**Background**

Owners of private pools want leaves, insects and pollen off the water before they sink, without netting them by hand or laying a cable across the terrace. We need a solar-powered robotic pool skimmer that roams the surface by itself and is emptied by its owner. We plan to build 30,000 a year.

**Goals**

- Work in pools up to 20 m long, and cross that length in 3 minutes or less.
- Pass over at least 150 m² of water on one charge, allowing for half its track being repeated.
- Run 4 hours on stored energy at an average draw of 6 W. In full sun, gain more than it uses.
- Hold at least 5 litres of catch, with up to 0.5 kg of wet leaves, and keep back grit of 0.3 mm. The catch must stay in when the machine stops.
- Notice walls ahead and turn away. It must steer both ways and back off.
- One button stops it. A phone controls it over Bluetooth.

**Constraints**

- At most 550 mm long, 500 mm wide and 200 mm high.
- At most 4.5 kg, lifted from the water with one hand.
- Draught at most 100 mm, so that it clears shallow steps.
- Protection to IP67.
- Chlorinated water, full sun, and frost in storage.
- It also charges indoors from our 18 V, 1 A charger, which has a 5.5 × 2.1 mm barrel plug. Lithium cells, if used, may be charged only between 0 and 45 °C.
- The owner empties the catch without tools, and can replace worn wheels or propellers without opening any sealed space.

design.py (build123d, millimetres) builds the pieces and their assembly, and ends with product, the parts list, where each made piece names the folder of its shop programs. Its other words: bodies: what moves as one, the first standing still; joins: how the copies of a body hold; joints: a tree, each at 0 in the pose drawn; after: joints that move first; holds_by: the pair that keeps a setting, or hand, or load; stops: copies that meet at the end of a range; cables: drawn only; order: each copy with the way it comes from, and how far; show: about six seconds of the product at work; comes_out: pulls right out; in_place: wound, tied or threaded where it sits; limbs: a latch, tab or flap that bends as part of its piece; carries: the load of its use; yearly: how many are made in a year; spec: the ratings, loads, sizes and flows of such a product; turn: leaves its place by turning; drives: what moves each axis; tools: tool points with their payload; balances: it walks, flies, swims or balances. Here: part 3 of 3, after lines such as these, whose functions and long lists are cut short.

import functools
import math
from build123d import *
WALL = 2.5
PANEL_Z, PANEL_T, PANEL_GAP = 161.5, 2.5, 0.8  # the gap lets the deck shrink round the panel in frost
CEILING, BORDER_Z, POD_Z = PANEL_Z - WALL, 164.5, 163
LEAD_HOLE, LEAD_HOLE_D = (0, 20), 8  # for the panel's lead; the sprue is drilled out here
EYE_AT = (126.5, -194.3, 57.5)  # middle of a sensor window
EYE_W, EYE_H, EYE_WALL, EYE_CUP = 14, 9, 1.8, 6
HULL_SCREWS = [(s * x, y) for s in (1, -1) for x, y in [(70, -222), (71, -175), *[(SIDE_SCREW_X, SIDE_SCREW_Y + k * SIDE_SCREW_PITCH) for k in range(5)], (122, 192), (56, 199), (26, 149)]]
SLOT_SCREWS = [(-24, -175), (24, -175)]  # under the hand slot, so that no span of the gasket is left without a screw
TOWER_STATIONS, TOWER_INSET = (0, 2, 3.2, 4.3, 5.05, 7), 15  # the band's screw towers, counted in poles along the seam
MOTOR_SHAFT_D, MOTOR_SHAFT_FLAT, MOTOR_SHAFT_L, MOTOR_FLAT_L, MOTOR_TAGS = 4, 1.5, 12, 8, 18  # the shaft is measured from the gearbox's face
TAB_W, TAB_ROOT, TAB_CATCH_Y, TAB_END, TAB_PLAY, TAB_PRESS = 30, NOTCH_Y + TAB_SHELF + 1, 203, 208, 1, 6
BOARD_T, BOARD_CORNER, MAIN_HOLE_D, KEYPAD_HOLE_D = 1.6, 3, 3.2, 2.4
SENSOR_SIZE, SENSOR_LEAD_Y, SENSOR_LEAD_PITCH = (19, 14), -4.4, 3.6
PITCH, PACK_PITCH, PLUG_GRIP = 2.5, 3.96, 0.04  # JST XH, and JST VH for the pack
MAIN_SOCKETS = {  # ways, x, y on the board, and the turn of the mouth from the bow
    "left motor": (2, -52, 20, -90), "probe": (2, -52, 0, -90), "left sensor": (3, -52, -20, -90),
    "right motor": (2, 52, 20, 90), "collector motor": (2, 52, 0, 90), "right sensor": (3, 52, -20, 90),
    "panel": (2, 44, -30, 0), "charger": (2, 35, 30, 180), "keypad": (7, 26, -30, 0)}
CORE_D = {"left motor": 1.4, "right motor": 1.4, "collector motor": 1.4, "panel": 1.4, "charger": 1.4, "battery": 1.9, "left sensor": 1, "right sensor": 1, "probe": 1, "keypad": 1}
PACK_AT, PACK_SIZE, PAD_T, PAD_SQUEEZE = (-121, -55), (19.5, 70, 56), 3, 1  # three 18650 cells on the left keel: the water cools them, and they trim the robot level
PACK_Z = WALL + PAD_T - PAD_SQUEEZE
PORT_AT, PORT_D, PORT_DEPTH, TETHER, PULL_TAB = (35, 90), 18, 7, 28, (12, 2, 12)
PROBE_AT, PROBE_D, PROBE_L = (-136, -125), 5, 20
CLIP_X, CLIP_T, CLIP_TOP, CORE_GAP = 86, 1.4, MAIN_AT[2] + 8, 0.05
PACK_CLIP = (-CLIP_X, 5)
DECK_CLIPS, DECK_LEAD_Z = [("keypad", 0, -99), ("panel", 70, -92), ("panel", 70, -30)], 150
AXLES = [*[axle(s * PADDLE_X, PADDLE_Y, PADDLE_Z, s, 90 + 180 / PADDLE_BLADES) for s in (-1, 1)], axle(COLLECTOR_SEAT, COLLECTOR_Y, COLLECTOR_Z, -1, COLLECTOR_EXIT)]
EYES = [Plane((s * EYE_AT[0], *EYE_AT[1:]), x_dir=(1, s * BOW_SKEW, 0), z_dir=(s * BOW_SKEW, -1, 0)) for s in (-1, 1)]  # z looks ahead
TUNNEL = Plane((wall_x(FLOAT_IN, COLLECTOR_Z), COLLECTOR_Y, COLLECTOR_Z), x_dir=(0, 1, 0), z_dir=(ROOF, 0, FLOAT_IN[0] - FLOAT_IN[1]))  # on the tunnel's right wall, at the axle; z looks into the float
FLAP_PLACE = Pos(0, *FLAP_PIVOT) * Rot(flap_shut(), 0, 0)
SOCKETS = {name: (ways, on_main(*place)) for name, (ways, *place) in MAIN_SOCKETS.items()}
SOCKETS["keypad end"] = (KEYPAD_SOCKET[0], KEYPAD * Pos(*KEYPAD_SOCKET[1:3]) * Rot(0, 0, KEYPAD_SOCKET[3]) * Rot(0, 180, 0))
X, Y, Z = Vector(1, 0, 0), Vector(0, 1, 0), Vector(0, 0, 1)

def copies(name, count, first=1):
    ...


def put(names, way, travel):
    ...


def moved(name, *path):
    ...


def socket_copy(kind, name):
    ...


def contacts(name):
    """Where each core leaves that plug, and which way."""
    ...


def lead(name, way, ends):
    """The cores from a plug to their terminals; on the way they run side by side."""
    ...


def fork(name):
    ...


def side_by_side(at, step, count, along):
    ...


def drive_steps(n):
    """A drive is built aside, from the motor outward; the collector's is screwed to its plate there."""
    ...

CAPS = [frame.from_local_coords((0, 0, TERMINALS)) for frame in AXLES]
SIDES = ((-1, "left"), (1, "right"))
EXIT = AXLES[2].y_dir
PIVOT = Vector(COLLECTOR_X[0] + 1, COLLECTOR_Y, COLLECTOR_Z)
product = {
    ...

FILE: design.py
    # Supplies. Panel 16 V 1 A and charge socket 18 V 1 A: through diodes to the charger, which wakes only while one of them gives 13 V, and gives the pack 12.3 V 1 A while its cells are between 1 and 45 deg C.
    # Pack 10.8 V, fused at 4 A, through the power switch: the three bridges (1.1 A each at stall) and the 3.3 V 0.5 A converter for the radio controller, gyro, lights and sensors. Switched off, it gives 30 uA.
    # Left, right and collector motor: a current-sensed bridge each, on two 0.35 mm2 cores. They have no brakes or encoders.
    # Obstacle sensors: 3-core leads (3.3 V, and the emitter's pulsed return). Water thermistor: 2-core lead to an analogue input.
    # Button and four lights: 7-core lead. The button works the power switch, which cuts drives and controller; held for 6 s it does so whatever the controller does.
    "cables": [
        # a loop in each paddle's lead lets its drive come out of the socket once the deck is off
        *[core for (s, side), cap, frame in zip(SIDES, CAPS, AXLES) for core in
          lead(f"{side} motor", [fork(f"{side} motor"), ((s * 140, -5, 136), Y), ((s * 143, 40, 128), Y), ((s * 128, 56, 124), X * -s), ((s * 112, 38, 121), -Y), (cap + Z * 20, -Z)],
               side_by_side(cap, frame.x_dir * MOTOR_TAGS, 2, -Z))],
        *lead("collector motor", [fork("collector motor"), ((130, -80, 138), (0.2, -1, -0.3)), ((142, -108, 116), (0.4, -1, -0.9)), (CAPS[2] + Y * 22, -Y)], side_by_side(CAPS[2], AXLES[2].x_dir * MOTOR_TAGS, 2, -Y)),
        *[core for (s, side), eye in zip(SIDES, EYES) for core in
          lead(f"{side} sensor", [fork(f"{side} sensor"), ((s * 111, -95, 130), (0, -1, -1)), ((s * 116, -122, 84), (0, -1, -1.5)), ((s * 120, -160, EYE_AT[2] + SENSOR_LEAD_Y), -Y)],
               side_by_side(eye.from_local_coords((0, SENSOR_LEAD_Y, -EYE_WALL - EYE_CUP - BOARD_T)), eye.x_dir * SENSOR_LEAD_PITCH, 3, eye.z_dir))],
        *lead("probe", [fork("probe"), ((PROBE_AT[0], -85, 128), (0, -1, -0.8)), ((*PROBE_AT, 50), -Z)], side_by_side((*PROBE_AT, WALL - 0.8 + PROBE_L), X * 1.2, 2, -Z)),
        *lead("battery", [((-42, PACK_CLIP[1], 144.5), -X), ((*PACK_CLIP, 144.5), -X), ((PACK_AT[0] + 3, -5, 128), (-0.4, -0.4, -1)), ((PACK_AT[0], -7, 90), (0, -0.02, -1)), ((PACK_AT[0], -7.5, 56), (0, -0.2, -1))],
              side_by_side((PACK_AT[0], PACK_AT[1] + PACK_SIZE[1] / 2, PACK_Z + 0.7 * PACK_SIZE[2]), X * PACK_PITCH, 3, -Y)),
        *lead("charger", [((PORT_AT[0], 40, 144), Y)], side_by_side((PORT_AT[0], PORT_AT[1] - 3, 145), X * -PITCH, 2, Y)),
        # the deck's two leads are held in its forks, and are plugged in at the board's forward edge, in plain view, while the deck stands on its stern with its bow raised by 120;
        # the 100 that is free of each can't reach the gasket
        *lead("panel", [((45, -124, 142), -Y), ((57, -137, 142), X), ((70, -124, 145), Y), *[((x, y, DECK_LEAD_Z), Y) for _, x, y in DECK_CLIPS[1:]], ((40, LEAD_HOLE[1], DECK_LEAD_Z), -X),
                        ((LEAD_HOLE[0] + 9, LEAD_HOLE[1], DECK_LEAD_Z), -X), ((*LEAD_HOLE, CEILING - 1), Z)], side_by_side((*LEAD_HOLE, PANEL_Z), Y * -(CORE_D["panel"] + CORE_GAP), 2, Z)),
        *lead("keypad", [((14, -119, 141), -X), ((-8, -119, 141), -X), ((-21, -105, 146), Y), ((-21, -95, 148), Y), ((-10.5, -84, 149), X), ((*DECK_CLIPS[0][1:], DECK_LEAD_Z), -Y)],
              [(at, -along) for at, along in contacts("keypad end")]),
    ],
    "order": [
        {"put": ["Hull-1"]},
        *[step for n, eye in enumerate(EYES, 1) for step in ({"group": f"sensor {n}", "steps": [{"put": [f"Sensor cover-{n}"]}, put(f"Sensor hood-{n}", -eye.z_dir, 10), put(f"Sensor board-{n}", -eye.z_dir, 10)]},
                                                              moved(f"@sensor {n}", eye.z_dir * -12, Z * 100))],
        put(["Water probe-1", "Vent-1", "Desiccant-1"], Z, 150), put("Socket washer-1", -Z, 15), put("Charge socket-1", -Z, 25), put("Socket nut-1", Z, 20),
        put("Battery pad-1", Z, 150), put("Battery pack-1", Z, 150), put("Battery strap-1", Z, 150), put(copies("Strap screw", 2), Z, 15),
        *[step for n in (1, 2, 3) for step in drive_steps(n)],
        put("@drive 1", -X, 80), put("@drive 2", X, 80), *[put(copies("Carrier screw", 3, 3 * n - 2), AXLES[n - 1].z_dir, 15) for n in (1, 2)],
        moved("@drive 3", X * -75, Z * -130), put("Plate wedge-1", TUNNEL.y_dir, 75), put("Wedge screw-1", Z, 15),
        put(copies("Rail", 2), -Z, 130), put(copies("Rail screw", 6), -Z, 20), put("Small connector-1", -Z, 130), put("Connector screw-1", -Z, 20),
        {"group": "main board", "steps": [{"put": ["Main board-1"]}, put(["Pack socket-1", *[socket_copy("Socket", name) for name in MAIN_SOCKETS]], Z, 10)]},
        put("@main board", Z, 30), put(copies("Board screw", 4), Z, 15),
        # the plugs of panel and keypad come with the deck, and go in while its bow is raised
        *[put(socket_copy("Plug", name), -Plane(SOCKETS[name][1]).y_dir, 8) for name in MAIN_SOCKETS], put("Pack plug-1", Y, 10),
        put("Gasket-1", Z, 30),
        {"group": "keypad", "steps": [{"put": ["Keypad board-1"]}, put(socket_copy("Socket", "keypad end"), -Z, 10), put(socket_copy("Plug", "keypad end"), Y, 8)]},
        {"group": "top", "steps": [{"put": ["Deck-1"]}, put("Solar panel-1", Z, 15), {"put": ["Lead potting-1"], "in_place": "poured"},
                                   put(["Button-1", *copies("Light window", 4)], -Z, 60), put("@keypad", -Z, 60), put(copies("Keypad screw", 4), -Z, 15),
                                   put("Band-1", -Z, 50), put(copies("Band screw", 2 * len(TOWER_STATIONS)), -Z, 90)]},
        put("@top", Z, 100), put(copies("Hull screw", len(HULL_SCREWS)), -Z, 140), put(copies("Slot screw", len(SLOT_SCREWS)), -Z, 20),
        *[step for n in (1, 2) for step in (moved(f"Paddle wheel-{n}", AXLES[n - 1].z_dir * 11, Z * -130), put(f"Wheel screw-{n}", AXLES[n - 1].y_dir, 45))],
        moved("Large connector-1", X * -15, Z * -110), put("Coupling screw-1", EXIT, 20),
        {**moved("Collector-1", X * 5.6, EXIT * 130), "turn": {"at": list(PIVOT), "axis": list(X.cross(EXIT)), "angle": 7.5}},
        put("Port plug-1", -Z, 130),
        # the tray is moulded over its meshes, not pushed onto them
        {"group": "filter", "steps": [{"put": ["Floor mesh-1", *copies("Stern mesh", 2)]}, put("Tray-1", -Z, 130), put("Flap-1", Z, 80), put("Flap float-1", Plane(FLAP_PLACE).y_dir, 10)]},
        put("@filter", Y, 430),
    ],
    "show": [
        {"move": {"left paddle": 720, "right paddle": 720, "collector": 720, "flap": 60}, "seconds": 2.5, "steady": True},
        {"move": {"left paddle": 1080, "right paddle": 360, "collector": 1080}, "seconds": 1.2, "steady": True},
        {"move": {"flap": 32, "tab": -TAB_PRESS}, "seconds": 0.6},
        {"move": {"tray": 240}, "seconds": 1.2},
        {"move": {"tray": 0}, "seconds": 1.0},
    ],
    "carries": [{"on": ["Tray-1"], "newtons": 10}],
    "spec": {"grams": 4000, "size": [484, 447, 164], "volts": 10.8, "watts": 6, "ip": 67, "run_hours": 4,
             "work": [{"drive": joint, "by": "motor", "out": joint, "travel": 360, "newtons": 50, "rated": 80} for joint in ("left paddle", "right paddle", "collector")]},
}
